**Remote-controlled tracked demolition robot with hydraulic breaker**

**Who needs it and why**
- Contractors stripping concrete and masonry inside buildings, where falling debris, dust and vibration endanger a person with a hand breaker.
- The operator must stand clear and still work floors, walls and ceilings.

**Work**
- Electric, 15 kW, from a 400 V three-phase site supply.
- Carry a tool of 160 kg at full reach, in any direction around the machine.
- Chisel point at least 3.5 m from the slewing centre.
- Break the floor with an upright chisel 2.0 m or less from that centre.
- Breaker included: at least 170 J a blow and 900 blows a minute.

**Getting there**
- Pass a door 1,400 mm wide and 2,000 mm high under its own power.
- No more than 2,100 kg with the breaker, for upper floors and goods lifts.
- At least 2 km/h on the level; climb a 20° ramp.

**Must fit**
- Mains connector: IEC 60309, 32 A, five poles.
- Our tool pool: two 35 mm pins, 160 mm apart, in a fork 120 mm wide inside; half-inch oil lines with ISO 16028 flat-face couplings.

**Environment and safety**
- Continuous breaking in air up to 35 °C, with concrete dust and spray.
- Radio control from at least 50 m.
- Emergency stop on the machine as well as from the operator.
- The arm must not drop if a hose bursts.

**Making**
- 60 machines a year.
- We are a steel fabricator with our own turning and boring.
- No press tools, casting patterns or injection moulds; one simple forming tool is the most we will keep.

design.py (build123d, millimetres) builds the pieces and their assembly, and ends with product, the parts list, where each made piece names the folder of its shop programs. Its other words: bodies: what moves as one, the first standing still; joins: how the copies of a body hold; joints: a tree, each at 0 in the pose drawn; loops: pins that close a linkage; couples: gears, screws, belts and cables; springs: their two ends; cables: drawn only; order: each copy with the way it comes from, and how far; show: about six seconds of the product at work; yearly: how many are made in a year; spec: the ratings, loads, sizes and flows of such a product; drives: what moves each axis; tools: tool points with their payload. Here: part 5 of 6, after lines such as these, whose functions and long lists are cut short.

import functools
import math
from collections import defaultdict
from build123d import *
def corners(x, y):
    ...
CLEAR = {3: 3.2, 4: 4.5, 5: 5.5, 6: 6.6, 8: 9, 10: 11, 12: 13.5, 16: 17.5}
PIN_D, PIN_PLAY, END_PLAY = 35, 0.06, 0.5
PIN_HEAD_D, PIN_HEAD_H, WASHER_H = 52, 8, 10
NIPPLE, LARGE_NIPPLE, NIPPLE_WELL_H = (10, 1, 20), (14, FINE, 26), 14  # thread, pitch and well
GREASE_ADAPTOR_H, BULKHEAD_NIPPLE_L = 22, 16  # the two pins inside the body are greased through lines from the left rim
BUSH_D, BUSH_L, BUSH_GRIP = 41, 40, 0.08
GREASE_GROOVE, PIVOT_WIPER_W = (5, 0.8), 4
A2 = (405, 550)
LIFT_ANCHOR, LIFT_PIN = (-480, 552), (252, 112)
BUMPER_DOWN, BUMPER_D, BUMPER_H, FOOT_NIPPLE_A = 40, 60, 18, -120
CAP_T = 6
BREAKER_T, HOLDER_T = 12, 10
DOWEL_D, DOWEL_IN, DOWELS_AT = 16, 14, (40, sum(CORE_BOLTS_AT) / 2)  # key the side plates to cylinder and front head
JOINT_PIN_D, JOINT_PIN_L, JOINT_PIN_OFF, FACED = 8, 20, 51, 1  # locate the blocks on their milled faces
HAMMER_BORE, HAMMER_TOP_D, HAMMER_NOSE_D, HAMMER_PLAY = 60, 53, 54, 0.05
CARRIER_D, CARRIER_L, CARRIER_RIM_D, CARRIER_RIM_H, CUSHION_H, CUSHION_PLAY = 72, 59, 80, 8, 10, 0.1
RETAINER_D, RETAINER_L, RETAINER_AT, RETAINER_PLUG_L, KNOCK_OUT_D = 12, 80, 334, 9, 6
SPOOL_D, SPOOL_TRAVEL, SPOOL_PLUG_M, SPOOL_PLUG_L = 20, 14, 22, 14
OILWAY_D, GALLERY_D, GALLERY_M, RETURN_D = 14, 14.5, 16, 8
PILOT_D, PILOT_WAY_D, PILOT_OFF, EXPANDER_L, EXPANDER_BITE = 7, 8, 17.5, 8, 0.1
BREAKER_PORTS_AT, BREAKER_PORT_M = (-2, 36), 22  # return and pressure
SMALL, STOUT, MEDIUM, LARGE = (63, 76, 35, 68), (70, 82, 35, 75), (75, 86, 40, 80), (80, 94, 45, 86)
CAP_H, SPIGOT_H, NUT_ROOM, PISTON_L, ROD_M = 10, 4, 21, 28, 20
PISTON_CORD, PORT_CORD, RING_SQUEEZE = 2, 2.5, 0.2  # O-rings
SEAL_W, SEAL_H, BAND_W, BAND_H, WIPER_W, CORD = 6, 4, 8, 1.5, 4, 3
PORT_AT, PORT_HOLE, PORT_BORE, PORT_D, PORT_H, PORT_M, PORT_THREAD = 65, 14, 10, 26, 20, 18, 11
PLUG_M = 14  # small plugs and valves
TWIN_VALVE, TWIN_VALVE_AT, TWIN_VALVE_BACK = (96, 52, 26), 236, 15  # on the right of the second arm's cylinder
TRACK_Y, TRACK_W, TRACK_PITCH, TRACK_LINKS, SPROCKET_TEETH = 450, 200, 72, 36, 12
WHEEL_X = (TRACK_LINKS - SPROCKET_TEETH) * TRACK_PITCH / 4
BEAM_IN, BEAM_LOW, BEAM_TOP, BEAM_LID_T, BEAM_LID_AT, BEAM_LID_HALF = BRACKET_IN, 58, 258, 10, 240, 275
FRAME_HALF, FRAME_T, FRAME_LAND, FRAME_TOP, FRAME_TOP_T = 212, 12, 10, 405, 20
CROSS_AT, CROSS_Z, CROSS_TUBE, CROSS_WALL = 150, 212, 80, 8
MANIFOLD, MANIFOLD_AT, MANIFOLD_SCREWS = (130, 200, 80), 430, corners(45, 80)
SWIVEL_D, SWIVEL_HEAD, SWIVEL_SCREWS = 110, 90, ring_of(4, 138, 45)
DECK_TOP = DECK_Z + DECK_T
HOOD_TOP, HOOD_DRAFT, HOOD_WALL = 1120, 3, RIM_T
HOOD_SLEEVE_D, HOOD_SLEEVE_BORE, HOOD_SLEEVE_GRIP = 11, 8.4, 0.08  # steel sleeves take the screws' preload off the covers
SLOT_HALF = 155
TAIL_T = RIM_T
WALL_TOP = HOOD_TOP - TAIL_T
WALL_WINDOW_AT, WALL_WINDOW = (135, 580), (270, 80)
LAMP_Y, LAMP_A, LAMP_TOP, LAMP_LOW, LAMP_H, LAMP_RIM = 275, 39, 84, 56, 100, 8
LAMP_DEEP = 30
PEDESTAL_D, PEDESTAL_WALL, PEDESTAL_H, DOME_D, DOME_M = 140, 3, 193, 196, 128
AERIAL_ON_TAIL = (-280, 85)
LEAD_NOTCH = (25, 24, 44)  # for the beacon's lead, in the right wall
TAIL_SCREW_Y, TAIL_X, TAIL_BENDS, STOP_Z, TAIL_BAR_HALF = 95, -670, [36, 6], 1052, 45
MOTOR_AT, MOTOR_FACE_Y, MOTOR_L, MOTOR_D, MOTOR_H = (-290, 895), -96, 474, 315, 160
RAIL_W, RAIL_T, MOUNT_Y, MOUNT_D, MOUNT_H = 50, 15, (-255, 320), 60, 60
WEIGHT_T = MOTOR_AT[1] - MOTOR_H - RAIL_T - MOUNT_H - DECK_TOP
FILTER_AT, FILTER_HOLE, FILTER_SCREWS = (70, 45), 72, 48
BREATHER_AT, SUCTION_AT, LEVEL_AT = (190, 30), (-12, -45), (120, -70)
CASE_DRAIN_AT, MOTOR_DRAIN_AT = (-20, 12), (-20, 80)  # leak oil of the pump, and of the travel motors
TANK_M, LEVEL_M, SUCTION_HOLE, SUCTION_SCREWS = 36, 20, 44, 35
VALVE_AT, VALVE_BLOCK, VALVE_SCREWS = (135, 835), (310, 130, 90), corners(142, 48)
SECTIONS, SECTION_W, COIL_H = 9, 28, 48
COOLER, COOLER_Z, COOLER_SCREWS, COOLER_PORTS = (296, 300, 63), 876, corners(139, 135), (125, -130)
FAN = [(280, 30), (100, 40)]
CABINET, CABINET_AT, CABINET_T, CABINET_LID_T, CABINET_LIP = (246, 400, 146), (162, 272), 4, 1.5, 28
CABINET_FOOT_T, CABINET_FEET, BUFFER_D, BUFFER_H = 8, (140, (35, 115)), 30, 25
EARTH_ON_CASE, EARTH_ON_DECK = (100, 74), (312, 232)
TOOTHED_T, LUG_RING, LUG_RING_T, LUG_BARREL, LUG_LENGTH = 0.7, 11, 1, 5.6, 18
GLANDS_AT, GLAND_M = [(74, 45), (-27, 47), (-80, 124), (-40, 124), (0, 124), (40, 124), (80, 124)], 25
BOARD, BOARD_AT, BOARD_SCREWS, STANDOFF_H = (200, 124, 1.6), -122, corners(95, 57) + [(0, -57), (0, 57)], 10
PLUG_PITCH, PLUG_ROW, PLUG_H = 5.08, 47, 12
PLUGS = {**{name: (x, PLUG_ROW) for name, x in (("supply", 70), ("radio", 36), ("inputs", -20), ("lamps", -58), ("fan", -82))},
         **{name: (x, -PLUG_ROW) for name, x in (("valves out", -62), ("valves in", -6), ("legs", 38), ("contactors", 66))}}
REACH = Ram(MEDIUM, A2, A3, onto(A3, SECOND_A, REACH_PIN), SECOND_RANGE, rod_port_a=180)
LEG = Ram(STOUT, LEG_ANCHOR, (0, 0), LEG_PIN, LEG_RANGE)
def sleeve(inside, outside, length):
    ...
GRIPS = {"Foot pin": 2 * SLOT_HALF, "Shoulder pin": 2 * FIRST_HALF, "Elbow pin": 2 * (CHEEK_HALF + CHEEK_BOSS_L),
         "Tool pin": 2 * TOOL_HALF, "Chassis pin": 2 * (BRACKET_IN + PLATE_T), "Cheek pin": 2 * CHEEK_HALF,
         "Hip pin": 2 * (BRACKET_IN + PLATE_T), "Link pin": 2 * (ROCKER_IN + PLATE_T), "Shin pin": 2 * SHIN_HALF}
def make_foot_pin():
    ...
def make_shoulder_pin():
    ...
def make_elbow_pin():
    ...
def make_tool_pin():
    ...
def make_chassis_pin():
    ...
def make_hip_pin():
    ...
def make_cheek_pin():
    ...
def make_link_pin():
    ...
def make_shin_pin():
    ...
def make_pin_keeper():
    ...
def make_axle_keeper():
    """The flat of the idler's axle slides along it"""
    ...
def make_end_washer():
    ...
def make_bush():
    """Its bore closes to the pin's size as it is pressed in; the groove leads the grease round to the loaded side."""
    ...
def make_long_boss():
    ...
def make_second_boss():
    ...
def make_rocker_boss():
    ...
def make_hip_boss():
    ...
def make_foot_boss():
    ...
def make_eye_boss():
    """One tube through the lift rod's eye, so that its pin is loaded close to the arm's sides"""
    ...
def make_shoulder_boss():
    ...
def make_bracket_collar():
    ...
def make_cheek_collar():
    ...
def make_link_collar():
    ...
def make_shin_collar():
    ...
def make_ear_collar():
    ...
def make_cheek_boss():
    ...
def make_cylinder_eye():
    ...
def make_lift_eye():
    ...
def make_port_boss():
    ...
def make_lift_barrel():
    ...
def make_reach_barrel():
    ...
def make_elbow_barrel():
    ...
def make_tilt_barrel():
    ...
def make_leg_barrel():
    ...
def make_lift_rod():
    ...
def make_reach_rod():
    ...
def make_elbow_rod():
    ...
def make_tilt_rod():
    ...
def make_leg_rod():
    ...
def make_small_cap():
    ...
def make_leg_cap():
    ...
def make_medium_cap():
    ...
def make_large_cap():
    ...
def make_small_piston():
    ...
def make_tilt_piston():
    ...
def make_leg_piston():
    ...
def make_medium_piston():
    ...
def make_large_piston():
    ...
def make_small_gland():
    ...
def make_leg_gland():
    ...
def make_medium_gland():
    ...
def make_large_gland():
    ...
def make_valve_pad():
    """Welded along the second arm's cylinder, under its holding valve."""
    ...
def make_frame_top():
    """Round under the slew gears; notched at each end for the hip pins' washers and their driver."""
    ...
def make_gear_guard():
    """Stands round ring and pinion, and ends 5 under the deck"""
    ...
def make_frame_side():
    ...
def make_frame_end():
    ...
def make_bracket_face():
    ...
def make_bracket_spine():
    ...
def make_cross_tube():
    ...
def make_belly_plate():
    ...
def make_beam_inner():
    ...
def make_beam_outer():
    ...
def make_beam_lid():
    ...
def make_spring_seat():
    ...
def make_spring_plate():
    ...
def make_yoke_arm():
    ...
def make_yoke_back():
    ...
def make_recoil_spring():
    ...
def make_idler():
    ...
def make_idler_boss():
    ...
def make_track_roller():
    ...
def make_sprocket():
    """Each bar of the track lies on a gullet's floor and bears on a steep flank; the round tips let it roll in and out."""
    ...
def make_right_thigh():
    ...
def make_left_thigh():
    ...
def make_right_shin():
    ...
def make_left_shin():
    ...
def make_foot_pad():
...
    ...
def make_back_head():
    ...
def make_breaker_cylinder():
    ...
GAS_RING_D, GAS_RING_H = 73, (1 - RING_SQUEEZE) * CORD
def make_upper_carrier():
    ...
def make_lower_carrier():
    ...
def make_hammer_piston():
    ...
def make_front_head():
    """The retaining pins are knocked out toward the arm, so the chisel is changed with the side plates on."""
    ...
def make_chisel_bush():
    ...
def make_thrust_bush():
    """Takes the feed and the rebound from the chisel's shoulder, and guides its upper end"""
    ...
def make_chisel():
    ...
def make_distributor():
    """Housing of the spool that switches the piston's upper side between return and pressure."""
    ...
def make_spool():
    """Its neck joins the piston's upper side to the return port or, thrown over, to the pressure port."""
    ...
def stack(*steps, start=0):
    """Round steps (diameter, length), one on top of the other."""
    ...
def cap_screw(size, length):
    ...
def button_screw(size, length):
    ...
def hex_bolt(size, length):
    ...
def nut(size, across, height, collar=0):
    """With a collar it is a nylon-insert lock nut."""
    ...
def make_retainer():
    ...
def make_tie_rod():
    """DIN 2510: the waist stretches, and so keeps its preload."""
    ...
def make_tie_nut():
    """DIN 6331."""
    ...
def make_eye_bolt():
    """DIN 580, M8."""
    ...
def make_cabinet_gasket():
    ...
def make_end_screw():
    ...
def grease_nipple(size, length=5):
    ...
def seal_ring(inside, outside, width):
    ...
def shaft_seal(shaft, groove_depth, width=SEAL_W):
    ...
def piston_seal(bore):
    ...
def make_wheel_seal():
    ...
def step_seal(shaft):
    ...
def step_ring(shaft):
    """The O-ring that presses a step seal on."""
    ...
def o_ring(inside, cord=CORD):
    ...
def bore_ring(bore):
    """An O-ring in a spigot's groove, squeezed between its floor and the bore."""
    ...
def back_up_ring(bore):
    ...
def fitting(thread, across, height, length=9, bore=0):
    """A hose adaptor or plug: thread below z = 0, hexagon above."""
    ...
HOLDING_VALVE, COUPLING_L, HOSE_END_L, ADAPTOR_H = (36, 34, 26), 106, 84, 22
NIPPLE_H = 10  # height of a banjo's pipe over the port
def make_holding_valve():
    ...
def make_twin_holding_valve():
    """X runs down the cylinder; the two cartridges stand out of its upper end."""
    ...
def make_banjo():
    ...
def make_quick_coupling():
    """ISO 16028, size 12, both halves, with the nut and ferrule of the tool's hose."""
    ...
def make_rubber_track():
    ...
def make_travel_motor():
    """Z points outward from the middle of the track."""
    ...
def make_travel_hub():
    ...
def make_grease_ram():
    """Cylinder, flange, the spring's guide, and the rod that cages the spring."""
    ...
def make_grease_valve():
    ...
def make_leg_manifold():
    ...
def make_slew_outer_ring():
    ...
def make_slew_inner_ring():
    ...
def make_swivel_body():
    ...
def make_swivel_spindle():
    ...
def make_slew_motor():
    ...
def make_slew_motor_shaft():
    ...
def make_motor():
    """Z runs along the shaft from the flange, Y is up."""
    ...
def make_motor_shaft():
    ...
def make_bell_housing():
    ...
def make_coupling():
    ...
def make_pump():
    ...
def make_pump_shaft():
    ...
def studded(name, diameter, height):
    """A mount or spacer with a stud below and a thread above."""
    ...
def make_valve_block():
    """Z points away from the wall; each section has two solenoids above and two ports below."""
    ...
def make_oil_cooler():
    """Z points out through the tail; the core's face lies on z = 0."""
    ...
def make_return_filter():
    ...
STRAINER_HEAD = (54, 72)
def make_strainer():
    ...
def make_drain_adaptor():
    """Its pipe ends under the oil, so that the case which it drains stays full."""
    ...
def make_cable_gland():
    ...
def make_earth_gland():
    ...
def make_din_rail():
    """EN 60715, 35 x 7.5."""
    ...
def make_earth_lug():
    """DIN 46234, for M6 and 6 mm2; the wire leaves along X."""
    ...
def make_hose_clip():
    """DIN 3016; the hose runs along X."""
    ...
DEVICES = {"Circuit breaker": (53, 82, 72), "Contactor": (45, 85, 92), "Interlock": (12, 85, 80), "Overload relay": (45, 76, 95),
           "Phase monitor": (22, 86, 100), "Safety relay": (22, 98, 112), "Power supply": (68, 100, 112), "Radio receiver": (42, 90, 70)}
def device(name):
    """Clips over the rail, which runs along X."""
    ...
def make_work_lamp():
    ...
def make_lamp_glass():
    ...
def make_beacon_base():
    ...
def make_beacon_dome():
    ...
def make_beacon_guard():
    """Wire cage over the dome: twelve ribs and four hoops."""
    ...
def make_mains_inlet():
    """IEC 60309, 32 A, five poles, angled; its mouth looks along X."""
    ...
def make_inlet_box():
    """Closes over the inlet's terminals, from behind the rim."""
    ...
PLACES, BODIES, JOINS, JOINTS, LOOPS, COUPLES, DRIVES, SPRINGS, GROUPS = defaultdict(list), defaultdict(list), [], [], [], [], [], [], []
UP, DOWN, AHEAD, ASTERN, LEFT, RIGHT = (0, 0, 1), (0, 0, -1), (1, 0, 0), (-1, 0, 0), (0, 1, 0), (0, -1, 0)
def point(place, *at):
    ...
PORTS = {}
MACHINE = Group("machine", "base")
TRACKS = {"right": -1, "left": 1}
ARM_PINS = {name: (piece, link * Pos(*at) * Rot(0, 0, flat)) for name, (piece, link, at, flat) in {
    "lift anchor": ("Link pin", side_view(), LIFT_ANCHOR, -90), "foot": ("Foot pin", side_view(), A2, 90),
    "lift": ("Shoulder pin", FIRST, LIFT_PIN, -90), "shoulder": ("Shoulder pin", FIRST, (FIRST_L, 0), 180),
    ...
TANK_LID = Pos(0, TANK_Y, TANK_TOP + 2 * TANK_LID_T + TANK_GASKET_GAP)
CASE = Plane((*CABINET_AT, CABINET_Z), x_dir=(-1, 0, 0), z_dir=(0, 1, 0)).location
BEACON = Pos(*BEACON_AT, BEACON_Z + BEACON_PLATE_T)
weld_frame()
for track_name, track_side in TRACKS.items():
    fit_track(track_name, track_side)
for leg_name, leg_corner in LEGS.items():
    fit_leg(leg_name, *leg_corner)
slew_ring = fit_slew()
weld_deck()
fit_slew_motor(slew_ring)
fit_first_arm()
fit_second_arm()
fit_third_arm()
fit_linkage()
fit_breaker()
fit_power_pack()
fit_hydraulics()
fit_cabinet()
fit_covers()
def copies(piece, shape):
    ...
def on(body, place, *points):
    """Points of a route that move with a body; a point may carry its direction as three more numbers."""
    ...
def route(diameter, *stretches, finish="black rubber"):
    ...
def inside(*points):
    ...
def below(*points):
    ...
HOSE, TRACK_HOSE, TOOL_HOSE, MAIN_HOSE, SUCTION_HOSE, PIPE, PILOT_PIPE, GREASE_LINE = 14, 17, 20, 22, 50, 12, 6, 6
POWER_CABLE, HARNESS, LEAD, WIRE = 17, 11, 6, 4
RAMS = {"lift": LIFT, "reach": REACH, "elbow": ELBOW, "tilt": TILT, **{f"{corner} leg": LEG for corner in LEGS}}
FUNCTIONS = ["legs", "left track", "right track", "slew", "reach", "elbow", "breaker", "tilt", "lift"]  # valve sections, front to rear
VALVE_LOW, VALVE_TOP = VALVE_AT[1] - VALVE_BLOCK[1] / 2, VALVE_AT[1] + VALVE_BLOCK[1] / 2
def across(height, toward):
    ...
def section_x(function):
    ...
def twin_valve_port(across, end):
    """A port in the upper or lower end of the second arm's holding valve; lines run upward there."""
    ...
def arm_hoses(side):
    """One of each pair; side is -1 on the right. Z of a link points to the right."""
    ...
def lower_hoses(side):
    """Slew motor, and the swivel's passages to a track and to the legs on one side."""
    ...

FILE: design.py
def supply_hoses():
    """Tank to pump, its case drain, pump to valves, the load-sensing line, and the return through the cooler to the filter."""
    x, z = MOTOR_AT
    rear, front, y = VALVE_AT[0] - VALVE_BLOCK[0] / 2, VALVE_AT[0] + VALVE_BLOCK[0] / 2, SLOT_HALF + 45
    strainer, under = point(TANK_LID, *SUCTION_AT, STRAINER_HEAD[1] / 2 + 6), DECK_TOP + WEIGHT_T + MOUNT_H / 2 + 5
    warm, cool = (on("turret", on_tail(COOLER_Z), (s * COOLER_PORTS[0], COOLER_PORTS[1], -TAIL_T - COOLER[2], 0, 0, -s)) for s in (-1, 1))
    return [
        route(SUCTION_HOSE, inside((strainer[0] - STRAINER_HEAD[0] / 2, *strainer[1:], *ASTERN), (x + 62, strainer[1] - 12, z + 15, *ASTERN))),
        route(TRACK_HOSE, inside((x + 62, -312, z + 38, 1, 0.3, 0.5), (-100, -286, 1020, *AHEAD)), on("turret", TANK_LID, (*CASE_DRAIN_AT, 16, *DOWN))),
        route(MAIN_HOSE, inside((x + 20, -360, z - 70, *DOWN), (-205, -290, 762)), across(762, 1), inside((-105, 185, 778), (rear, y, 795, *AHEAD))),
        route(PIPE, inside((x + 45, -370, z + 85, *AHEAD), (-160, -330, 1050)), across(1000, 1), inside((-100, 174, 1000), (-44, 170, 945), (rear, 178, 880, *AHEAD))),
        route(MAIN_HOSE, inside((front, y, 820, *AHEAD), (365, 228, 785, *DOWN), (270, 258, 745, *ASTERN), (40, 258, 745, *ASTERN), (-60, 208, 730),
                                (-165, 160, under), (-420, 125, under, *ASTERN), (-520, 125, 735)), warm),
        route(MAIN_HOSE, cool, inside((-420, -125, under, *AHEAD), (-150, -190, under - 4), (-98, -215, 780, *UP), (-98, -235, 900, *UP)),
              on("turret", TANK_LID, (-30, FILTER_AT[1], 40, *AHEAD), (FILTER_AT[0] - 39, FILTER_AT[1], 40, *AHEAD)))]


def drain_hoses():
    """Leak oil of the travel motors' cases: through the swivel's seventh passage, and straight to the tank."""
    hoses = [route(HOSE, below((3 - SWIVEL_D / 2, 18 * side, 276, *ASTERN), (-235, 34 * side, 260), (-375, 80 * side, 226),
                               (-398, (FRAME_HALF - 6) * side, CROSS_Z, 0, side, 0),
                               (26 - WHEEL_X, (TRACK_Y - BEAM_IN - 105) * side, CROSS_Z + 6, 0, side, 0))) for side in TRACKS.values()]
    return [*hoses, route(HOSE, inside((-SWIVEL_HEAD / 2, -28, 528, *ASTERN), (-135, -85, 590), (-142, -130, 672), (-100, -182, 750), (-97, -178, 955, *UP)),
                          on("turret", TANK_LID, (-58, 100, 60), (*MOTOR_DRAIN_AT, 16, *DOWN)))]


def grease_lines():
    (foot, anchor), (side, tail) = (ARM_PINS[name] for name in ("foot", "lift anchor")), GREASE_PLACES
    pins = [on("turret", place, (0, 0, NIPPLE_WELL_H - PIN_HEAD_H - GRIPS[piece] / 2 - GREASE_ADAPTOR_H, *DOWN)) for piece, place in (foot, anchor)]
    nipples = [on("turret", place, (0, 0, -BULKHEAD_NIPPLE_L, *UP)) for place in (side, tail)]
    return [route(GREASE_LINE, pins[0], nipples[0]), route(GREASE_LINE, pins[1], inside((LIFT_ANCHOR[0] - 25, 128, A2[1])), nipples[1])]


def in_case(*points):
    return on("turret", CASE, *points)


def terminal(name, up=1, copy=0, across=0):
    """Where a wire leaves a device on its rail, at its upper or lower end."""
    return on("turret", PLACES[name][copy], (across, up * DEVICES[name][1] / 2, 40, 0, up, 0))


def backward(stretch):
    return [(body, at, None if ahead is None else -ahead) for body, at, ahead in reversed(stretch)]


def from_board(plug):
    x, y = PLUGS[plug]
    return in_case((x, BOARD_AT + y, CABINET_T + STANDOFF_H + BOARD[2] + PLUG_H, *UP))


def out_of_case(gland, lane=(0, 0), start=-40):
    """Up through a gland; four leads share one, by its insert."""
    x, z = (at + 3.2 * shift for at, shift in zip(GLANDS_AT[gland], lane))
    return in_case(*[(x, y, z, 0, 1, 0) for y in ((start,) if gland > 1 else ()) + (CABINET[1] / 2 + 30,)])


LANES = corners(1, 1)


def power_cables():
    """Mains, motor and earth; and the two harnesses, which have a plug on each coil of their row."""
    mouth = (LUG_LENGTH, 0, (LUG_BARREL + LUG_RING_T) / 2, *AHEAD)
    in_cabinet, behind_cabinet, on_deck = [on("turret", lug, mouth) for lug in PLACES["Earth lug"]]
    mains, earth = (on("turret", INLET * gland, (0, 0, 30, *DOWN), (0, 0, -24, *DOWN)) for gland in BOX_GLANDS)
    cables = [
        route(POWER_CABLE, terminal("Circuit breaker"), out_of_case(0), inside((0, 300, 1060)), behind_motor(240, 1078), mains),
        route(POWER_CABLE, terminal("Contactor", copy=1), in_case((GLANDS_AT[1][0], CABINET[1] / 2 - 8, GLANDS_AT[1][1], *LEFT)), out_of_case(1),
              inside((90, 285, 1035), (10, 245, 960), (MOTOR_AT[0] + 225, MOTOR_FACE_Y + 345, 905, *ASTERN))),
        route(WIRE, in_cabinet, in_case((64, 78, 30, *UP), (70, 78, 95, *UP)), out_of_case(6, LANES[2], 115), behind_motor(262, 1072), earth,
              finish="green plastic"),
        route(WIRE, behind_cabinet, inside((CABINET_AT[0] - EARTH_ON_CASE[0], 264, 560, *DOWN), (180, 250, 515, *AHEAD)), backward(on_deck), finish="green plastic")]
    for gland, plug, deep in ((2, "valves out", 24), (3, "valves in", 64)):
        y = SLOT_HALF + deep
        coils = [(section_x(function), y, VALVE_TOP + COIL_H + HARNESS / 2, *AHEAD) for function in reversed(FUNCTIONS)]
        cables.append(route(HARNESS, from_board(plug), out_of_case(gland), inside((170, y + 120, 1025), (20, y + 30, 1022), (-22, y + 6, 988), *coils)))
    return cables


def over_motor(height):
    return inside((-100, 270, height - 30), (-290, 130, height, -1, -0.6, 0))


def behind_motor(y, height):
    return inside((-130, y + 30, height - 6), (MOTOR_AT[0], y, height, *ASTERN), (-478, y, MOTOR_AT[1] + 20, *DOWN), (-505, y, 740))


def to_right_side(plug, lane, height):
    return from_board(plug) + out_of_case(5, LANES[lane]) + inside((-20, 260, 1045)) + across(height, -1)


def leads():
    """Lamps, beacon, fan, leg selectors, tank switches, stop button and aerial."""
    right_lamp, left_lamp = [on("turret", lamp_place(side), (-side * (LAMP_LOW + LAMP_TOP) / 4, 0, 10 - LAMP_DEEP, side, 0, 0)) for side in (-1, 1)]
    return [route(LEAD, *stretches) for stretches in [
        (from_board("lamps"), out_of_case(4, LANES[0]), inside((180, 300, 1010), (262, 200, 995)), left_lamp),
        (from_board("fan"), out_of_case(4, LANES[1]), inside((60, 330, 1030)), over_motor(1082), inside((-490, 30, 1010)),
         on("turret", on_tail(COOLER_Z), (0, FAN[1][0] / 2, -TAIL_T - COOLER[2] - FAN[0][1] - FAN[1][1] / 2, *RIGHT))),
        (from_board("legs"), out_of_case(4, LANES[2]), inside((150, 300, 1000), (120, 258, 900, *DOWN), (120, 258, 640, *DOWN)),
         inside((120, SLOT_HALF - 8, WALL_WINDOW_AT[1], *RIGHT), (0, 0, FRAME_TOP + 149, *DOWN))),
        (below((0, 0, FRAME_TOP - 150, *DOWN), (60, 0, 225), (110, 0, 275), (200, 0, 280, *AHEAD), (MANIFOLD_AT - MANIFOLD[0] / 2, 0, 320, *AHEAD)),),
        (to_right_side("lamps", 0, 1020), inside((0, -180, 1020), (220, -180, 1000)), right_lamp),
        (to_right_side("lamps", 1, 1030), inside((-70, -205, 1055), (LEAD_NOTCH[0], -SLOT_HALF, WALL_TOP - 32, *LEFT),
                                               (LEAD_NOTCH[0], 20 - SLOT_HALF, WALL_TOP - 11, *UP), (LEAD_NOTCH[0], -SLOT_HALF, HOOD_TOP + 6, *RIGHT)),
         on("turret", BEACON, (4, 18, HOOD_TOP + 6 - BEACON.position.Z, -0.3, -1, 0), (0, 0, 0, *UP), (0, 0, PEDESTAL_H + CAP_T, *UP))),
        (to_right_side("inputs", 2, 1040), inside((40, -340, 1030)), on("turret", TANK_LID, (*LEVEL_AT, 34, *DOWN))),
        (to_right_side("inputs", 3, 1050), inside((10, -235, 1060)), on("turret", TANK_LID, (*FILTER_AT, 73, *DOWN))),
        (terminal("Safety relay", -1), in_case((20, -66, 90)), out_of_case(6, LANES[0]), over_motor(1102), inside((-480, 20, 1075)),
         on("turret", on_tail(STOP_Z), (0, 0, -60, *UP), (0, 0, -36, *UP))),
        (terminal("Radio receiver", -1), in_case((75, -66, 90)), out_of_case(6, LANES[1]),
         inside((-100, 240, 1085), (*AERIAL_ON_TAIL, HOOD_TOP - 10, -1, -1, 0.5)))]]


def cabinet_wires():
    links = [(terminal("Circuit breaker", -1), terminal("Power supply")),
             (terminal("Circuit breaker", -1, across=-16) + in_case((30, 73, 44, *ASTERN), (-30, 73, 44, *ASTERN)), terminal("Phase monitor")),
             (terminal("Circuit breaker", -1, across=16) + in_case((55, 68, 56, *ASTERN)), terminal("Contactor", -1, 2, -14)),
             (terminal("Contactor", -1), terminal("Overload relay")), (terminal("Contactor", -1, 1), terminal("Safety relay")),
             (terminal("Power supply", -1), from_board("supply")), (terminal("Safety relay", -1, across=-6), from_board("supply")),
             (terminal("Radio receiver", -1, across=-10), from_board("radio")),
             (terminal("Phase monitor", -1), from_board("inputs")), (terminal("Overload relay", -1), from_board("inputs")),
             (terminal("Overload relay", -1, across=12), from_board("contactors")), (terminal("Overload relay", across=12), terminal("Contactor", -1, 0, 8))]
    links += [(from_board("contactors") + in_case((x, -35, 132, *LEFT), (x, 50, 132, *LEFT), (x, 72, 80)), end)
              for x, end in ((-64, terminal("Contactor", -1, 0, 16)), (-7, terminal("Interlock", -1, across=-3)), (0, terminal("Interlock", -1, across=3)))]
    links.append((terminal("Overload relay", -1, across=-14) + in_case((-88, -52, 85, *UP), (-76, -22, 132, *LEFT), (-66, 46, 132, *LEFT), (-45, 72, 80)),
                  terminal("Contactor", -1, 1, -14)))
    for start, end in [(terminal("Contactor", 1, k, -14), terminal("Contactor", 1, k + 1, -14)) for k in (0, 1)] + [
            (terminal("Interlock", across=3 * s), terminal("Contactor", 1, k, 14 * s)) for k, s in ((1, -1), (2, 1))] + [
            (terminal(name, -1, across=12), terminal("Safety relay", -1, across=6)) for name in ("Power supply", "Radio receiver")]:
        (_, a, out), (_, b, _) = start[0], end[0]
        links.append((start + [("turret", (a + b) / 2 + out * 20, b - a)], end))
    return [route(WIRE, start, backward(end), finish="blue plastic") for start, end in links]


def rod_pipes(name):
    """Steel pipes from the base's holding valve to the one at the rod's end; on a leg they are set down, to pass the hip's boss."""
    ram = RAMS[name]
    start, end = PORT_AT + HOLDING_VALVE[0] / 2, ram.ports[1] - HOLDING_VALVE[0] / 2
    high, low = ram.family[1] / 2 + PORT_H + NIPPLE_H, ram.family[1] / 2 + PIPE
    stops = [(high, start), *[(low, start + 65), (low, end - 65)] * (ram is LEG), (high, end)]
    pipes = [(PIPE, 0, 0), (PILOT_PIPE, 7, -8)]  # the thin one is the pilot, which opens that valve with the base's pressure
    return [route(size, on(f"{name} barrel", PORTS[name], *[(r - lower, aside, z, *UP) for r, z in stops]), finish="blackened steel")
            for size, lower, aside in pipes]


def reach_pipes():
    """Steel pipes from the twin valve: down to the base's banjo, and up round the barrel's back to the rod's end."""
    (low, top), r = REACH.ports, REACH.family[1] / 2
    high, barrel_points = r + PORT_H + NIPPLE_H, functools.partial(on, "reach barrel", PORTS["reach"])
    return [route(PIPE, *stretches, finish="blackened steel") for stretches in [
        (barrel_points((high, 0, low + 14, *UP)), twin_valve_port(2, -1)),
        (twin_valve_port(-TWIN_VALVE_BACK, 1), barrel_points((0, -r - PIPE + 2, 370, -1, 0, 0.6), (-high, 0, top - 14, *UP)))]]


# Rails: 400 V 32 A three-phase with earth, from the mains inlet in its box through the circuit breaker; 24 V 25 A from the power supply;
#   24 V 15 A behind the safety relay, which the stop button and the receiver's stop relays open: it feeds every valve coil and contactor.
# Earth: from the mains inlet to a stud in the cabinet, and from there to a stud on the deck.
# Motor, 15 kW 27 A: main, star and delta contactors and the overload relay; cable 7G2.5 to its terminal box.
#   Star and delta are interlocked mechanically, and each coil is fed through the other's break contact on the interlock.
#   The common of all three coils passes the overload relay's break contact; its make contact reports to the board.
# 18 proportional coils, 0.6 A each: two valve plugs; two harnesses 10 x 0.75 along the valve block.
# 4 leg selectors, 0.8 A each: plug "legs"; one lead to the swivel's slip ring and one from there to the manifold.
#   A coil carries current only while the board's rail switch and its own self-protected switch are both on.
#   Each plug's feed is measured: on a stuck switch, a short or a lead chafed to ground the rail opens, and the motor stops with it.
# Fan 6.3 A: plug "fan", fused. Two work lamps, 0.75 A each, and the beacon, 0.8 A: plug "lamps". Contactor coils: plug "contactors".
# Oil level, filter switch, phase monitor and overload relay: plug "inputs". Receiver: plug "radio", with its aerial.
# Brakes: load-holding valves on the cylinders, spring brakes in the slew and travel motors, which oil pressure lifts.
CABLES = [*arm_hoses(-1), *arm_hoses(1), *lower_hoses(-1), *lower_hoses(1), *supply_hoses(), *grease_lines(),
          *[pipe for name in RAMS if name != "reach" for pipe in rod_pipes(name)], *reach_pipes(), *power_cables(), *leads(), *cabinet_wires(), *drain_hoses()]


if __name__ == "__main__":
    assembly = Compound(children=[
        *copies("Frame top", make_frame_top()),  # Frame top
        *copies("Frame side", make_frame_side()),  # Frame side
        *copies("Frame end", make_frame_end()),  # Frame end
        *copies("Bracket face", make_bracket_face()),  # Bracket face
        *copies("Bracket spine", make_bracket_spine()),  # Bracket spine
        *copies("Bracket collar", make_bracket_collar()),  # Bracket collar
        *copies("Cross tube", make_cross_tube()),  # Cross tube
        *copies("Beam inner", make_beam_inner()),  # Beam inner
        *copies("Beam outer", make_beam_outer()),  # Beam outer
        *copies("Beam lid", make_beam_lid()),  # Beam lid
        *copies("Spring seat", make_spring_seat()),  # Spring seat
        *copies("Spring plate", make_spring_plate()),  # Spring plate
        *copies("Yoke arm", make_yoke_arm()),  # Yoke arm
        *copies("Yoke back", make_yoke_back()),  # Yoke back
        *copies("Right thigh", make_right_thigh()),  # Right thigh
        *copies("Left thigh", make_left_thigh()),  # Left thigh
        *copies("Right shin", make_right_shin()),  # Right shin
        *copies("Left shin", make_left_shin()),  # Left shin
        *copies("Shin collar", make_shin_collar()),  # Shin collar
        *copies("Hip boss", make_hip_boss()),  # Hip boss
        *copies("Foot pad", make_foot_pad()),  # Foot pad
        *copies("Foot ear", make_foot_ear()),  # Foot ear
        *copies("Third cheek", make_third_cheek()),  # Third cheek
        *copies("Cheek boss", make_cheek_boss()),  # Cheek boss
        *copies("Cheek collar", make_cheek_collar()),  # Cheek collar
        *copies("Coupling lug", make_coupling_lug()),  # Coupling lug
        *copies("Rocker", make_rocker()),  # Rocker
        *copies("Rocker web", make_rocker_web()),  # Rocker web
        *copies("Link side", make_link_side()),  # Link side
        *copies("Link web", make_link_web()),  # Link web
        *copies("Tool holder", make_tool_holder()),  # Tool holder
        *copies("Link collar", make_link_collar()),  # Link collar
        *copies("Rocker boss", make_rocker_boss()),  # Rocker boss
        *copies("Link boss", make_long_boss()),  # Link boss
        *copies("Eye boss", make_eye_boss()),  # Eye boss
        *copies("Cylinder eye", make_cylinder_eye()),  # Cylinder eye
        *copies("Lift eye", make_lift_eye()),  # Lift eye
        *copies("Port boss", make_port_boss()),  # Port boss
        *copies("Lift barrel", make_lift_barrel()),  # Lift barrel
        *copies("Reach barrel", make_reach_barrel()),  # Reach barrel
        *copies("Elbow barrel", make_elbow_barrel()),  # Elbow barrel
        *copies("Tilt barrel", make_tilt_barrel()),  # Tilt barrel
        *copies("Leg barrel", make_leg_barrel()),  # Leg barrel
        *copies("Small cap", make_small_cap()),  # Small cap
        *copies("Leg cap", make_leg_cap()),  # Leg cap
        *copies("Medium cap", make_medium_cap()),  # Medium cap
        *copies("Large cap", make_large_cap()),  # Large cap
        *copies("Motor rail", make_motor_rail()),  # Motor rail
        *copies("Deck", make_deck()),  # Deck
        *copies("Right wall", make_right_wall()),  # Right wall
        *copies("Left wall", make_left_wall()),  # Left wall
        *copies("Bulkhead", make_bulkhead()),  # Bulkhead
        *copies("Anchor lug", make_anchor_lug()),  # Anchor lug
        *copies("Foot lug", make_foot_lug()),  # Foot lug
        *copies("Deck rib", make_deck_rib()),  # Deck rib
        *copies("Lug collar", make_link_collar()),  # Lug collar
        *copies("First side", make_first_side()),  # First side
        *copies("First web", make_first_web()),  # First web
        *copies("First back", make_first_back()),  # First back
        *copies("Foot boss", make_foot_boss()),  # Foot boss
        *copies("Shoulder boss", make_shoulder_boss()),  # Shoulder boss
        *copies("Long boss", make_long_boss()),  # Long boss
        *copies("Third boss", make_rocker_boss()),  # Third boss
        *copies("Second tube", make_second_tube()),  # Second tube
        *copies("Second cap", make_second_cap()),  # Second cap
        *copies("Second boss", make_second_boss()),  # Second boss
        *copies("Second lug", make_second_lug()),  # Second lug
        *copies("Third tube", make_third_tube()),  # Third tube
        *copies("Third cap", make_third_cap()),  # Third cap
        *copies("Third ear", make_third_ear()),  # Third ear
        *copies("Ear collar", make_ear_collar()),  # Ear collar
        *copies("Breaker plate", make_breaker_plate()),  # Breaker plate
        *copies("Cross spacer", make_cross_spacer()),  # Cross spacer
        *copies("Lifting lug", make_lifting_lug()),  # Lifting lug
        *copies("Belly plate", make_belly_plate()),  # Belly plate
        *copies("Gear guard", make_gear_guard()),  # Gear guard
        *copies("Pin keeper", make_pin_keeper()),  # Pin keeper
        *copies("Yellow pin keeper", make_pin_keeper()),  # Yellow pin keeper
        *copies("Axle keeper", make_axle_keeper()),  # Axle keeper
        *copies("Right weight", make_right_weight()),  # Right weight
        *copies("Left weight", make_left_weight()),  # Left weight
        *copies("Right rim", make_right_rim()),  # Right rim
        *copies("Left rim", make_left_rim()),  # Left rim
        *copies("Beacon plate", make_beacon_plate()),  # Beacon plate
        *copies("Beacon foot", make_beacon_foot()),  # Beacon foot
        *copies("Pedestal", make_pedestal()),  # Pedestal
        *copies("Pedestal foot", make_pedestal_foot()),  # Pedestal foot
        *copies("Pedestal top", make_pedestal_top()),  # Pedestal top
        *copies("Tank shell", make_tank_shell()),  # Tank shell
        *copies("Tank side", make_tank_side()),  # Tank side
        *copies("Tank rim", make_tank_rim()),  # Tank rim
        *copies("Tank gasket", make_tank_gasket()),  # Tank gasket
        *copies("Tank lid", make_tank_lid()),  # Tank lid
        *copies("Tank foot", make_tank_foot()),  # Tank foot
        *copies("Tail cover", make_tail_cover()),  # Tail cover
        *copies("Tail cheek", make_tail_cheek()),  # Tail cheek
        *copies("Tail bar", make_tail_bar()),  # Tail bar
        *copies("Hose guide", make_hose_guide()),  # Hose guide
        *copies("Cover tab", make_cover_tab()),  # Cover tab
        *copies("Cover ledge", make_cover_ledge()),  # Cover ledge
        *copies("Cabinet case", make_cabinet_case()),  # Cabinet case
        *copies("Cabinet side", make_cabinet_side()),  # Cabinet side
        *copies("Cabinet lid", make_cabinet_lid()),  # Cabinet lid
        *copies("Cabinet foot", make_cabinet_foot()),  # Cabinet foot
        *copies("Valve pad", make_valve_pad()),  # Valve pad
        *copies("Track roller", make_track_roller()),  # Track roller
        *copies("Idler", make_idler()),  # Idler
        *copies("Idler boss", make_idler_boss()),  # Idler boss
        *copies("Small piston", make_small_piston()),  # Small piston
        *copies("Tilt piston", make_tilt_piston()),  # Tilt piston
        *copies("Leg piston", make_leg_piston()),  # Leg piston
        *copies("Medium piston", make_medium_piston()),  # Medium piston
        *copies("Large piston", make_large_piston()),  # Large piston
        *copies("Small gland", make_small_gland()),  # Small gland
        *copies("Leg gland", make_leg_gland()),  # Leg gland
        *copies("Medium gland", make_medium_gland()),  # Medium gland
        *copies("Large gland", make_large_gland()),  # Large gland
        *copies("End washer", make_end_washer()),  # End washer
        *copies("Black end washer", make_end_washer()),  # Black end washer
        *copies("Sprocket", make_sprocket()),  # Sprocket
        *copies("Recoil spring", make_recoil_spring()),  # Recoil spring
        *copies("Foot pin", make_foot_pin()),  # Foot pin
        *copies("Shoulder pin", make_shoulder_pin()),  # Shoulder pin
        *copies("Elbow pin", make_elbow_pin()),  # Elbow pin
        *copies("Tool pin", make_tool_pin()),  # Tool pin
        *copies("Chassis pin", make_chassis_pin()),  # Chassis pin
        *copies("Cheek pin", make_cheek_pin()),  # Cheek pin
        *copies("Link pin", make_link_pin()),  # Link pin
        *copies("Shin pin", make_shin_pin()),  # Shin pin
        *copies("Chisel", make_chisel()),  # Chisel
        *copies("Lift rod", make_lift_rod()),  # Lift rod
        *copies("Reach rod", make_reach_rod()),  # Reach rod
        *copies("Elbow rod", make_elbow_rod()),  # Elbow rod
        *copies("Tilt rod", make_tilt_rod()),  # Tilt rod
        *copies("Leg rod", make_leg_rod()),  # Leg rod
        *copies("Back head", make_back_head()),  # Back head
        *copies("Breaker cylinder", make_breaker_cylinder()),  # Breaker cylinder
        *copies("Front head", make_front_head()),  # Front head
        *copies("Distributor", make_distributor()),  # Distributor
        *copies("Pinion", make_pinion()),  # Pinion
        *copies("Hammer piston", make_hammer_piston()),  # Hammer piston
        *copies("Spool", make_spool()),  # Spool
        *copies("Chisel bush", make_chisel_bush()),  # Chisel bush
        *copies("Thrust bush", make_thrust_bush()),  # Thrust bush
        *copies("Bush", make_bush()),  # Bush
        *copies("Upper carrier", make_upper_carrier()),  # Upper carrier
        *copies("Lower carrier", make_lower_carrier()),  # Lower carrier
        *copies("Right cover", make_right_cover()),  # Right cover
        *copies("Left cover", make_left_cover()),  # Left cover
        *copies("Controller board", make_controller_board()),  # Controller board
        *copies("Hip pin", make_hip_pin()),  # Hip pin
        *copies("End screw", make_end_screw()),  # End screw
        *copies("Piston nut", nut(ROD_M, 30, 20)),  # Piston nut
        *copies("Cage nut", nut(ROD_M, 30, 20)),  # Cage nut
        *copies("Lock nut M16", nut(16, 24, 14.8, 4.8)),  # Lock nut M16
        *copies("Eye bolt", make_eye_bolt()),  # Eye bolt
        *copies("Tie rod", make_tie_rod()),  # Tie rod
        *copies("Tie nut", make_tie_nut()),  # Tie nut
        *copies("Dowel", stack((DOWEL_D, DOWEL_IN + BREAKER_T))),  # Dowel
        *copies("Joint pin", stack((JOINT_PIN_D, JOINT_PIN_L))),  # Joint pin
        *copies("Retainer", make_retainer()),  # Retainer
        *copies("Retainer plug", fitting(PLUG_M, 19, 6, RETAINER_PLUG_L)),  # Retainer plug
        *copies("Pilot plug", stack((PILOT_WAY_D + EXPANDER_BITE, EXPANDER_L), start=-EXPANDER_L)),  # Pilot plug
        *copies("Gallery plug", fitting(GALLERY_M, 22, 6)),  # Gallery plug
        *copies("Drain adaptor", make_drain_adaptor()),  # Drain adaptor
        *copies("Drain plug", fitting(PORT_M, 19, 10, 10)),  # Drain plug
        *copies("Sight glass", fitting(PORT_M, 24, 8)),  # Sight glass
        *copies("Cabinet gasket", make_cabinet_gasket()),  # Cabinet gasket
        *copies("Grease nipple", grease_nipple(NIPPLE[0])),  # Grease nipple
        *copies("Large nipple", grease_nipple(LARGE_NIPPLE[0])),  # Large nipple
        *copies("Grease adaptor", fitting(NIPPLE[0], 12, GREASE_ADAPTOR_H, 5, 3)),  # Grease adaptor
        *copies("Large adaptor", fitting(LARGE_NIPPLE[0], 17, GREASE_ADAPTOR_H, 5, 3)),  # Large adaptor
        *copies("Bulkhead nipple", grease_nipple(NIPPLE[0], BULKHEAD_NIPPLE_L)),  # Bulkhead nipple
        *copies("Holding valve", make_holding_valve()),  # Holding valve
        *copies("Twin holding valve", make_twin_holding_valve()),  # Twin holding valve
        *copies("Banjo", make_banjo()),  # Banjo
        *copies("Quick coupling", make_quick_coupling()),  # Quick coupling
        *copies("Hose clip", make_hose_clip()),  # Hose clip
        *copies("Pivot wiper", shaft_seal(PIN_D, (BUSH_D - PIN_D) / 2, PIVOT_WIPER_W)),  # Pivot wiper
        *copies("Wheel seal", make_wheel_seal()),  # Wheel seal
        *copies("Small rod seal", shaft_seal(SMALL[2], SEAL_H)),  # Small rod seal
        *copies("Small wiper", shaft_seal(SMALL[2], SEAL_H, WIPER_W)),  # Small wiper
        *copies("Small O-ring", bore_ring(SMALL[0])),  # Small O-ring
        *copies("Small back-up ring", back_up_ring(SMALL[0])),  # Small back-up ring
        *copies("Small piston seal", piston_seal(SMALL[0])),  # Small piston seal
        *copies("Small guide ring", seal_ring(SMALL[0] - 2 * BAND_H, SMALL[0], BAND_W)),  # Small guide ring
        *copies("Leg O-ring", bore_ring(STOUT[0])),  # Leg O-ring
        *copies("Leg back-up ring", back_up_ring(STOUT[0])),  # Leg back-up ring
        *copies("Leg piston seal", piston_seal(STOUT[0])),  # Leg piston seal
        *copies("Leg guide ring", seal_ring(STOUT[0] - 2 * BAND_H, STOUT[0], BAND_W)),  # Leg guide ring
        *copies("Medium rod seal", shaft_seal(MEDIUM[2], SEAL_H)),  # Medium rod seal
        *copies("Medium wiper", shaft_seal(MEDIUM[2], SEAL_H, WIPER_W)),  # Medium wiper
        *copies("Medium O-ring", bore_ring(MEDIUM[0])),  # Medium O-ring
        *copies("Medium back-up ring", back_up_ring(MEDIUM[0])),  # Medium back-up ring
        *copies("Medium piston seal", piston_seal(MEDIUM[0])),  # Medium piston seal
        *copies("Medium guide ring", seal_ring(MEDIUM[0] - 2 * BAND_H, MEDIUM[0], BAND_W)),  # Medium guide ring
        *copies("Large rod seal", shaft_seal(LARGE[2], SEAL_H)),  # Large rod seal

        *copies("Large wiper", shaft_seal(LARGE[2], SEAL_H, WIPER_W)),  # Large wiper
        *copies("Large O-ring", bore_ring(LARGE[0])),  # Large O-ring
        *copies("Large back-up ring", back_up_ring(LARGE[0])),  # Large back-up ring
        *copies("Large piston seal", piston_seal(LARGE[0])),  # Large piston seal
        *copies("Large guide ring", seal_ring(LARGE[0] - 2 * BAND_H, LARGE[0], BAND_W)),  # Large guide ring
        *copies("Upper hammer seal", shaft_seal(HAMMER_TOP_D, SEAL_H)),  # Upper hammer seal
        *copies("Lower hammer seal", shaft_seal(HAMMER_NOSE_D, SEAL_H)),  # Lower hammer seal
        *copies("Upper step seal", step_seal(HAMMER_TOP_D)),  # Upper step seal
        *copies("Lower step seal", step_seal(HAMMER_NOSE_D)),  # Lower step seal
        *copies("Upper step O-ring", step_ring(HAMMER_TOP_D)),  # Upper step O-ring
        *copies("Lower step O-ring", step_ring(HAMMER_NOSE_D)),  # Lower step O-ring
        *copies("Carrier O-ring", bore_ring(CARRIER_D)),  # Carrier O-ring
        *copies("Gas O-ring", o_ring(GAS_RING_D)),  # Gas O-ring
        *copies("Oilway O-ring", o_ring(15, PORT_CORD)),  # Oilway O-ring
        *copies("Pilot O-ring", o_ring(7, PORT_CORD)),  # Pilot O-ring
        *copies("Piston O-ring", o_ring(ROD_M - RING_SQUEEZE * PISTON_CORD, PISTON_CORD)),  # Piston O-ring
        *copies("Gas valve", fitting(PLUG_M, 24, 16)),  # Gas valve
        *copies("Chisel greaser", fitting(PLUG_M, 36, 24)),  # Chisel greaser
        *copies("Spool plug", fitting(SPOOL_PLUG_M, 27, 8, SPOOL_PLUG_L)),  # Spool plug
        *copies("Breaker adaptor", fitting(BREAKER_PORT_M, 27, ADAPTOR_H, 12, 10)),  # Breaker adaptor
        *copies("Rubber track", make_rubber_track()),  # Rubber track
        *copies("Travel motor", make_travel_motor()),  # Travel motor
        *copies("Travel hub", make_travel_hub()),  # Travel hub
        *copies("Grease ram", make_grease_ram()),  # Grease ram
        *copies("Grease valve", make_grease_valve()),  # Grease valve
        *copies("Leg manifold", make_leg_manifold()),  # Leg manifold
        *copies("Slew outer ring", make_slew_outer_ring()),  # Slew outer ring
        *copies("Slew inner ring", make_slew_inner_ring()),  # Slew inner ring
        *copies("Swivel body", make_swivel_body()),  # Swivel body
        *copies("Swivel spindle", make_swivel_spindle()),  # Swivel spindle
        *copies("Slew motor", make_slew_motor()),  # Slew motor
        *copies("Slew motor shaft", make_slew_motor_shaft()),  # Slew motor shaft
        *copies("Motor", make_motor()),  # Motor
        *copies("Motor shaft", make_motor_shaft()),  # Motor shaft
        *copies("Bell housing", make_bell_housing()),  # Bell housing
        *copies("Coupling", make_coupling()),  # Coupling
        *copies("Pump", make_pump()),  # Pump
        *copies("Pump shaft", make_pump_shaft()),  # Pump shaft
        *copies("Motor mount", studded("Motor mount", MOUNT_D, MOUNT_H)),  # Motor mount
        *copies("Buffer", studded("Buffer", BUFFER_D, BUFFER_H)),  # Buffer
        *copies("Bumper", stack((10, 10), (BUMPER_D, BUMPER_H - 8), (BUMPER_D - 14, 8), start=-10)),  # Bumper
        *copies("Valve block", make_valve_block()),  # Valve block
        *copies("Oil cooler", make_oil_cooler()),  # Oil cooler
        *copies("Return filter", make_return_filter()),  # Return filter
        *copies("Breather", stack((TANK_M, 12), (46, 14), (70, 42), start=-12)),  # Breather
        *copies("Strainer", make_strainer()),  # Strainer
        *copies("Level switch", stack((16, 170), (LEVEL_M, 12), (30, 34), start=-182)),  # Level switch
        *copies("Earth lug", make_earth_lug()),  # Earth lug
        *copies("Toothed washer", seal_ring(CLEAR[6], LUG_RING, TOOTHED_T)),  # Toothed washer
        *copies("Nut M6", nut(6, 10, 5.2)),  # Nut M6
        *copies("Nut M16", nut(16, 24, 14.8)),  # Nut M16
        *copies("DIN rail", make_din_rail()),  # DIN rail
        *copies("Circuit breaker", device("Circuit breaker")),  # Circuit breaker
        *copies("Contactor", device("Contactor")),  # Contactor
        *copies("Interlock", device("Interlock")),  # Interlock
        *copies("Overload relay", device("Overload relay")),  # Overload relay
        *copies("Phase monitor", device("Phase monitor")),  # Phase monitor
        *copies("Safety relay", device("Safety relay")),  # Safety relay
        *copies("Power supply", device("Power supply")),  # Power supply
        *copies("Radio receiver", device("Radio receiver")),  # Radio receiver
        *copies("Standoff", studded("Standoff", 6, STANDOFF_H)),  # Standoff
        *copies("Cable gland", make_cable_gland()),  # Cable gland
        *copies("Earth gland", make_earth_gland()),  # Earth gland
        *copies("Work lamp", make_work_lamp()),  # Work lamp
        *copies("Lamp glass", make_lamp_glass()),  # Lamp glass
        *copies("Beacon base", make_beacon_base()),  # Beacon base
        *copies("Beacon guard", make_beacon_guard()),  # Beacon guard
        *copies("Beacon dome", make_beacon_dome()),  # Beacon dome
        *copies("Aerial", stack((10, 10), (30, 14), (10, 130), start=-10)),  # Aerial
        *copies("Stop button", stack((21, 26), (22, 10), (30, 12), (40, 16), start=-36)),  # Stop button
        *copies("Mains inlet", make_mains_inlet()),  # Mains inlet
        *copies("Inlet box", make_inlet_box()),  # Inlet box
        *copies("Bolt M12x30", hex_bolt(12, 30)),  # Bolt M12x30
        *copies("Bolt M16x170", hex_bolt(16, 170)),  # Bolt M16x170
        *copies("Bolt M16x30", hex_bolt(16, 30)),  # Bolt M16x30
        *copies("Button screw M4x6", button_screw(4, 6)),  # Button screw M4x6
        *copies("Button screw M6x16", button_screw(6, 16)),  # Button screw M6x16
        *copies("Button screw M8x12", button_screw(8, 12)),  # Button screw M8x12
        *copies("Button screw M8x16", button_screw(8, 16)),  # Button screw M8x16
        *copies("Hood screw", button_screw(8, 12)),  # Hood screw
        *copies("Cover sleeve", sleeve(HOOD_SLEEVE_BORE, HOOD_SLEEVE_D + HOOD_SLEEVE_GRIP, HOOD_WALL)),  # Cover sleeve
        *copies("Screw M10x100", cap_screw(10, 100)),  # Screw M10x100
        *copies("Screw M10x30", cap_screw(10, 30)),  # Screw M10x30
        *copies("Screw M10x35", cap_screw(10, 35)),  # Screw M10x35
        *copies("Screw M10x40", cap_screw(10, 40)),  # Screw M10x40
        *copies("Screw M12x35", cap_screw(12, 35)),  # Screw M12x35
        *copies("Screw M12x45", cap_screw(12, 45)),  # Screw M12x45
        *copies("Screw M12x65", cap_screw(12, 65)),  # Screw M12x65
        *copies("Screw M16x180", cap_screw(16, 180)),  # Screw M16x180
        *copies("Screw M16x50", cap_screw(16, 50)),  # Screw M16x50
        *copies("Screw M3x6", cap_screw(3, 6)),  # Screw M3x6
        *copies("Screw M4x5", cap_screw(4, 5)),  # Screw M4x5
        *copies("Screw M5x16", cap_screw(5, 16)),  # Screw M5x16
        *copies("Screw M5x20", cap_screw(5, 20)),  # Screw M5x20
        *copies("Screw M6x16", cap_screw(6, 16)),  # Screw M6x16
        *copies("Screw M6x20", cap_screw(6, 20)),  # Screw M6x20
        *copies("Screw M6x35", cap_screw(6, 35)),  # Screw M6x35
        *copies("Screw M8x16", cap_screw(8, 16)),  # Screw M8x16
        *copies("Screw M8x20", cap_screw(8, 20)),  # Screw M8x20
        *copies("Screw M8x35", cap_screw(8, 35)),  # Screw M8x35
        *copies("Screw M8x50", cap_screw(8, 50)),  # Screw M8x50
        *copies("Screw M8x80", cap_screw(8, 80)),  # Screw M8x80
    ])

S235, S355, C45, CRMO = "mild steel S235", "structural steel S355", "steel C45", "alloy steel 42CrMo4"
WEAR, SPRING, IRON, BRONZE, ABS, FR4 = "wear steel 450 HB", "spring steel", "ductile iron", "phosphor bronze", "ABS", "FR4"
YELLOW, BLACK, GREY, GREEN, RUBBER = "#f2c010 paint", "#1e1f1c paint", "#8d9194 paint", "green plastic", "black rubber"
BARE, BLUED, ZINC, CHROME = "steel", "blackened steel", "zinc steel", "chrome"


def made(folder, material, finish):
    return {"folder": folder, "material": material, "finish": finish}


def bought(name, finish=None, grams=None, material=None):
    return {key: value for key, value in (("bought", name), ("finish", finish), ("grams", grams), ("material", material)) if value}


PIECES = {
    "Frame top": made("frame_top", S355, BLACK),
    "Frame side": made("frame_side", S355, BLACK),
    "Frame end": made("frame_end", S355, BLACK),
    "Bracket face": made("bracket_face", S355, BLACK),
    "Bracket spine": made("bracket_spine", S355, BLACK),
    "Bracket collar": made("bracket_collar", S355, BLACK),
    "Cross tube": made("cross_tube", S355, BLACK),
    "Beam inner": made("beam_inner", S355, BLACK),
    "Beam outer": made("beam_outer", S355, BLACK),
    "Beam lid": made("beam_lid", S355, BLACK),
    "Spring seat": made("spring_seat", S355, BLACK),
    "Spring plate": made("spring_plate", S355, BLACK),
    "Yoke arm": made("yoke_arm", S355, BLACK),
    "Yoke back": made("yoke_back", S355, BLACK),
    "Right thigh": made("right_thigh", S355, BLACK),
    "Left thigh": made("left_thigh", S355, BLACK),
    "Right shin": made("right_shin", S355, BLACK),
    "Left shin": made("left_shin", S355, BLACK),
    "Shin collar": made("shin_collar", S355, BLACK),
    "Hip boss": made("hip_boss", S355, BLACK),
    "Foot pad": made("foot_pad", S355, BLACK),
    "Foot ear": made("foot_ear", S355, BLACK),
    "Third cheek": made("third_cheek", S355, BLACK),
    "Cheek boss": made("cheek_boss", S355, BLACK),
    "Cheek collar": made("cheek_collar", S355, BLACK),
    "Coupling lug": made("coupling_lug", S355, BLACK),
    "Rocker": made("rocker", S355, BLACK),
    "Rocker web": made("rocker_web", S355, BLACK),
    "Link side": made("link_side", S355, BLACK),
    "Link web": made("link_web", S355, BLACK),
    "Tool holder": made("tool_holder", S355, BLACK),
    "Link collar": made("link_collar", S355, BLACK),
    "Rocker boss": made("rocker_boss", S355, BLACK),
    "Link boss": made("long_boss", S355, BLACK),
    "Eye boss": made("eye_boss", S355, BLACK),
    "Cylinder eye": made("cylinder_eye", S355, BLACK),
    "Lift eye": made("lift_eye", S355, BLACK),
    "Port boss": made("port_boss", S355, BLACK),
    "Lift barrel": made("lift_barrel", S355, BLACK),
    "Reach barrel": made("reach_barrel", S355, BLACK),
    "Elbow barrel": made("elbow_barrel", S355, BLACK),
    "Tilt barrel": made("tilt_barrel", S355, BLACK),
    "Leg barrel": made("leg_barrel", S355, BLACK),
    "Small cap": made("small_cap", S355, BLACK),
    "Leg cap": made("leg_cap", S355, BLACK),
    "Medium cap": made("medium_cap", S355, BLACK),
    "Large cap": made("large_cap", S355, BLACK),
    "Motor rail": made("motor_rail", S355, BLACK),
    "Deck": made("deck", S355, YELLOW),
    "Right wall": made("right_wall", S355, YELLOW),
    "Left wall": made("left_wall", S355, YELLOW),
    "Bulkhead": made("bulkhead", S355, YELLOW),
    "Anchor lug": made("anchor_lug", S355, YELLOW),
    "Foot lug": made("foot_lug", S355, YELLOW),
    "Deck rib": made("deck_rib", S355, YELLOW),
    "Lug collar": made("link_collar", S355, YELLOW),
    "First side": made("first_side", S355, YELLOW),
    "First web": made("first_web", S355, YELLOW),
    "First back": made("first_back", S355, YELLOW),
    "Foot boss": made("foot_boss", S355, YELLOW),
    "Shoulder boss": made("shoulder_boss", S355, YELLOW),
    "Long boss": made("long_boss", S355, YELLOW),
    "Third boss": made("rocker_boss", S355, YELLOW),
    "Second tube": made("second_tube", S355, YELLOW),
    "Second cap": made("second_cap", S355, YELLOW),
    "Second boss": made("second_boss", S355, YELLOW),
    "Second lug": made("second_lug", S355, YELLOW),
    "Third tube": made("third_tube", S355, YELLOW),
    "Third cap": made("third_cap", S355, YELLOW),
    "Third ear": made("third_ear", S355, YELLOW),
    "Ear collar": made("ear_collar", S355, YELLOW),
    "Breaker plate": made("breaker_plate", S355, YELLOW),
    "Cross spacer": made("cross_spacer", S355, YELLOW),
    "Lifting lug": made("lifting_lug", S355, YELLOW),
    "Belly plate": made("belly_plate", S235, BLACK),
    "Gear guard": made("gear_guard", S235, BLACK),
    "Pin keeper": made("pin_keeper", S235, BLACK),
    "Yellow pin keeper": made("pin_keeper", S235, YELLOW),
    "Axle keeper": made("axle_keeper", S235, BLACK),
    "Right weight": made("right_weight", S235, BLACK),
    "Left weight": made("left_weight", S235, BLACK),
    "Right rim": made("right_rim", S235, BLACK),
    "Left rim": made("left_rim", S235, BLACK),
    "Beacon plate": made("beacon_plate", S235, BLACK),
    "Beacon foot": made("beacon_foot", S235, BLACK),
    "Pedestal": made("pedestal", S235, BLACK),
    "Pedestal foot": made("pedestal_foot", S235, BLACK),
    "Pedestal top": made("pedestal_top", S235, BLACK),
    "Tank shell": made("tank_shell", S235, BLACK),
    "Tank side": made("tank_side", S235, BLACK),
    "Tank rim": made("tank_rim", S235, BLACK),
    "Tank gasket": made("tank_gasket", "rubber NBR", RUBBER),
    "Tank lid": made("tank_lid", S235, BLACK),
    "Tank foot": made("tank_foot", S235, BLACK),
    "Tail cover": made("tail_cover", S235, YELLOW),
    "Tail cheek": made("tail_cheek", S235, YELLOW),
    "Tail bar": made("tail_bar", S235, YELLOW),
    "Hose guide": made("hose_guide", S235, YELLOW),
    "Cover tab": made("cover_tab", S235, YELLOW),
    "Cover ledge": made("cover_ledge", S235, YELLOW),
    "Cabinet case": made("cabinet_case", S235, GREY),
    "Cabinet side": made("cabinet_side", S235, GREY),
    "Cabinet lid": made("cabinet_lid", S235, GREY),
    "Cabinet foot": made("cabinet_foot", S235, GREY),
    "Valve pad": made("valve_pad", S355, BLACK),
    "Track roller": made("track_roller", C45, BLACK),
    "Idler": made("idler", S355, BLACK),
    "Idler boss": made("idler_boss", S355, BLACK),
    "Small piston": made("small_piston", C45, BARE),
    "Tilt piston": made("tilt_piston", C45, BARE),
    "Leg piston": made("leg_piston", C45, BARE),
    "Medium piston": made("medium_piston", C45, BARE),
    "Large piston": made("large_piston", C45, BARE),
    "Small gland": made("small_gland", IRON, BLUED),
    "Leg gland": made("leg_gland", IRON, BLUED),
    "Medium gland": made("medium_gland", IRON, BLUED),
    "Large gland": made("large_gland", IRON, BLUED),
    "End washer": made("end_washer", C45, ZINC),
    "Black end washer": made("end_washer", C45, BLUED),
    "Sprocket": made("sprocket", WEAR, BLACK),
    "Recoil spring": made("recoil_spring", SPRING, BLACK),
    "Foot pin": made("foot_pin", CRMO, BLUED),
    "Shoulder pin": made("shoulder_pin", CRMO, BLUED),
    "Elbow pin": made("elbow_pin", CRMO, BLUED),
    "Tool pin": made("tool_pin", CRMO, BLUED),
    "Chassis pin": made("chassis_pin", CRMO, BLUED),
    "Cheek pin": made("cheek_pin", CRMO, BLUED),
    "Link pin": made("link_pin", CRMO, BLUED),
    "Shin pin": made("shin_pin", CRMO, BLUED),
    "Chisel": made("chisel", CRMO, BLUED),
    "Lift rod": made("lift_rod", CRMO, CHROME),
    "Reach rod": made("reach_rod", CRMO, CHROME),
    "Elbow rod": made("elbow_rod", CRMO, CHROME),
    "Tilt rod": made("tilt_rod", CRMO, CHROME),
    "Leg rod": made("leg_rod", CRMO, CHROME),
    "Back head": made("back_head", CRMO, YELLOW),
    "Breaker cylinder": made("breaker_cylinder", CRMO, YELLOW),
    "Front head": made("front_head", CRMO, YELLOW),
    "Distributor": made("distributor", CRMO, YELLOW),
    "Pinion": made("pinion", CRMO, BARE),
    "Hammer piston": made("hammer_piston", CRMO, BARE),
    "Spool": made("spool", CRMO, BARE),
    "Chisel bush": made("chisel_bush", CRMO, BARE),
    "Thrust bush": made("thrust_bush", CRMO, BARE),
    "Bush": made("bush", BRONZE, BRONZE),
    "Upper carrier": made("upper_carrier", BRONZE, BRONZE),
    "Lower carrier": made("lower_carrier", BRONZE, BRONZE),
    "Right cover": made("right_cover", ABS, YELLOW),
    "Left cover": made("left_cover", ABS, YELLOW),
    "Controller board": made("controller_board", FR4, GREEN),
    "Hip pin": made("hip_pin", CRMO, ZINC),
    "End screw": bought("ISO10642 M12x30", BLUED),
    "Piston nut": bought("all-metal lock nut ISO 7042 M20, class 10", ZINC, 70, "steel"),
    "Cage nut": bought("all-metal lock nut ISO 7042 M20, class 10", ZINC, 70, "steel"),
    "Lock nut M16": bought("ISO7040 M16", YELLOW),
    "Eye bolt": bought("eye bolt DIN 580 M8", BLUED, 60, "steel"),
    "Tie rod": bought("waisted stud DIN 2510 M16 x 395, 42CrMo4, class 10.9", YELLOW, 400, "alloy steel 42CrMo4"),
    "Tie nut": bought("tall collar nut DIN 6331 M16, class 10", YELLOW, 62, "steel"),
    "Dowel": bought("ISO2338 16x26", YELLOW),
    "Joint pin": bought("ISO2338 8x20"),
    "Retainer": bought("hardened parallel pin 12 x 80, a slip fit", BARE, 71, "steel"),
    "Retainer plug": bought("hexagon plug DIN 910 M14x1.5", ZINC, 26, "steel"),
    "Pilot plug": bought("expander plug for an 8 hole, 35 MPa", BLUED, 2.5, "steel"),
    "Gallery plug": bought("hexagon plug DIN 910 M16x1.5", ZINC, 36, "steel"),
    "Drain adaptor": bought("hose adaptor M18x1.5 to three eighths inch, with drop pipe", ZINC, 150, "steel"),
    "Drain plug": bought("magnetic drain plug M18x1.5", ZINC, 45, "steel"),
    "Sight glass": bought("oil sight glass M18x1.5", "aluminium", 16, "aluminium 6061-T6"),
    "Cabinet gasket": bought("self-adhesive foam gasket 12 x 3, EPDM", RUBBER, 8, "foam"),
    "Grease nipple": bought("grease nipple DIN 71412 A M10x1", ZINC, 6, "steel"),
    "Large nipple": bought("cone grease nipple M14x1.5", ZINC, 12, "steel"),
    "Grease adaptor": bought("grease line adaptor M10x1 to 6", ZINC, 20, "steel"),
    "Large adaptor": bought("grease line adaptor M14x1.5 to 6", ZINC, 42, "steel"),
    "Bulkhead nipple": bought("bulkhead grease nipple M10x1 for a 6 line", ZINC, 13, "steel"),
    "Holding valve": bought("load-holding valve, banjo mounted, M18x1.5, 35 MPa", BLUED, 260, "steel"),
    "Twin holding valve": bought("double load-holding valve, pipe mounted, 40 L/min, 35 MPa", BLUED, 850, "steel"),
    "Banjo": bought("banjo fitting M18x1.5", BLUED, 120, "steel"),
    "Quick coupling": bought("flat-face coupling ISO 16028 size 12, bulkhead M22x1.5", ZINC, 520, "steel"),
    "Hose clip": bought("rubber-lined hose clip DIN 3016, 14 x 15", BLUED, 12, "steel"),
    "Pivot wiper": bought("pin wiper 35 x 41 x 4, pressed in", RUBBER, 2, "rubber NBR"),
    "Wheel seal": bought("shaft seal DIN 3760 AS 35 x 47 x 7, with dust lip", RUBBER, 7, "rubber NBR"),
    "Small rod seal": bought("rod seal 35 x 43 x 6", RUBBER, 4, "rubber NBR"),
    "Small wiper": bought("wiper 35 x 43 x 4", RUBBER, 2, "rubber NBR"),
    "Small O-ring": bought("O-ring 57.6 x 3", RUBBER, 2, "rubber NBR"),
    "Small back-up ring": bought("split back-up ring 63 x 58.2 x 1.5", "white plastic", 1.5, "PTFE"),
    "Small piston seal": bought("piston seal 63 x 55 x 6", RUBBER, 7, "rubber NBR"),
    "Small guide ring": bought("split guide tape 63 x 60 x 8", "brown plastic", 5, "PTFE"),
    "Leg O-ring": bought("O-ring 64.6 x 3", RUBBER, 2, "rubber NBR"),
    "Leg back-up ring": bought("split back-up ring 70 x 65.2 x 1.5", "white plastic", 1.5, "PTFE"),
    "Leg piston seal": bought("piston seal 70 x 62 x 6", RUBBER, 7, "rubber NBR"),
    "Leg guide ring": bought("split guide tape 70 x 67 x 8", "brown plastic", 5, "PTFE"),
    "Medium rod seal": bought("rod seal 40 x 48 x 6", RUBBER, 4, "rubber NBR"),
    "Medium wiper": bought("wiper 40 x 48 x 4", RUBBER, 2, "rubber NBR"),
    "Medium O-ring": bought("O-ring 69.6 x 3", RUBBER, 2, "rubber NBR"),
    "Medium back-up ring": bought("split back-up ring 75 x 70.2 x 1.5", "white plastic", 1.5, "PTFE"),
    "Medium piston seal": bought("piston seal 75 x 67 x 6", RUBBER, 7, "rubber NBR"),
    "Medium guide ring": bought("split guide tape 75 x 72 x 8", "brown plastic", 5, "PTFE"),
    "Large rod seal": bought("rod seal 45 x 53 x 6", RUBBER, 4, "rubber NBR"),
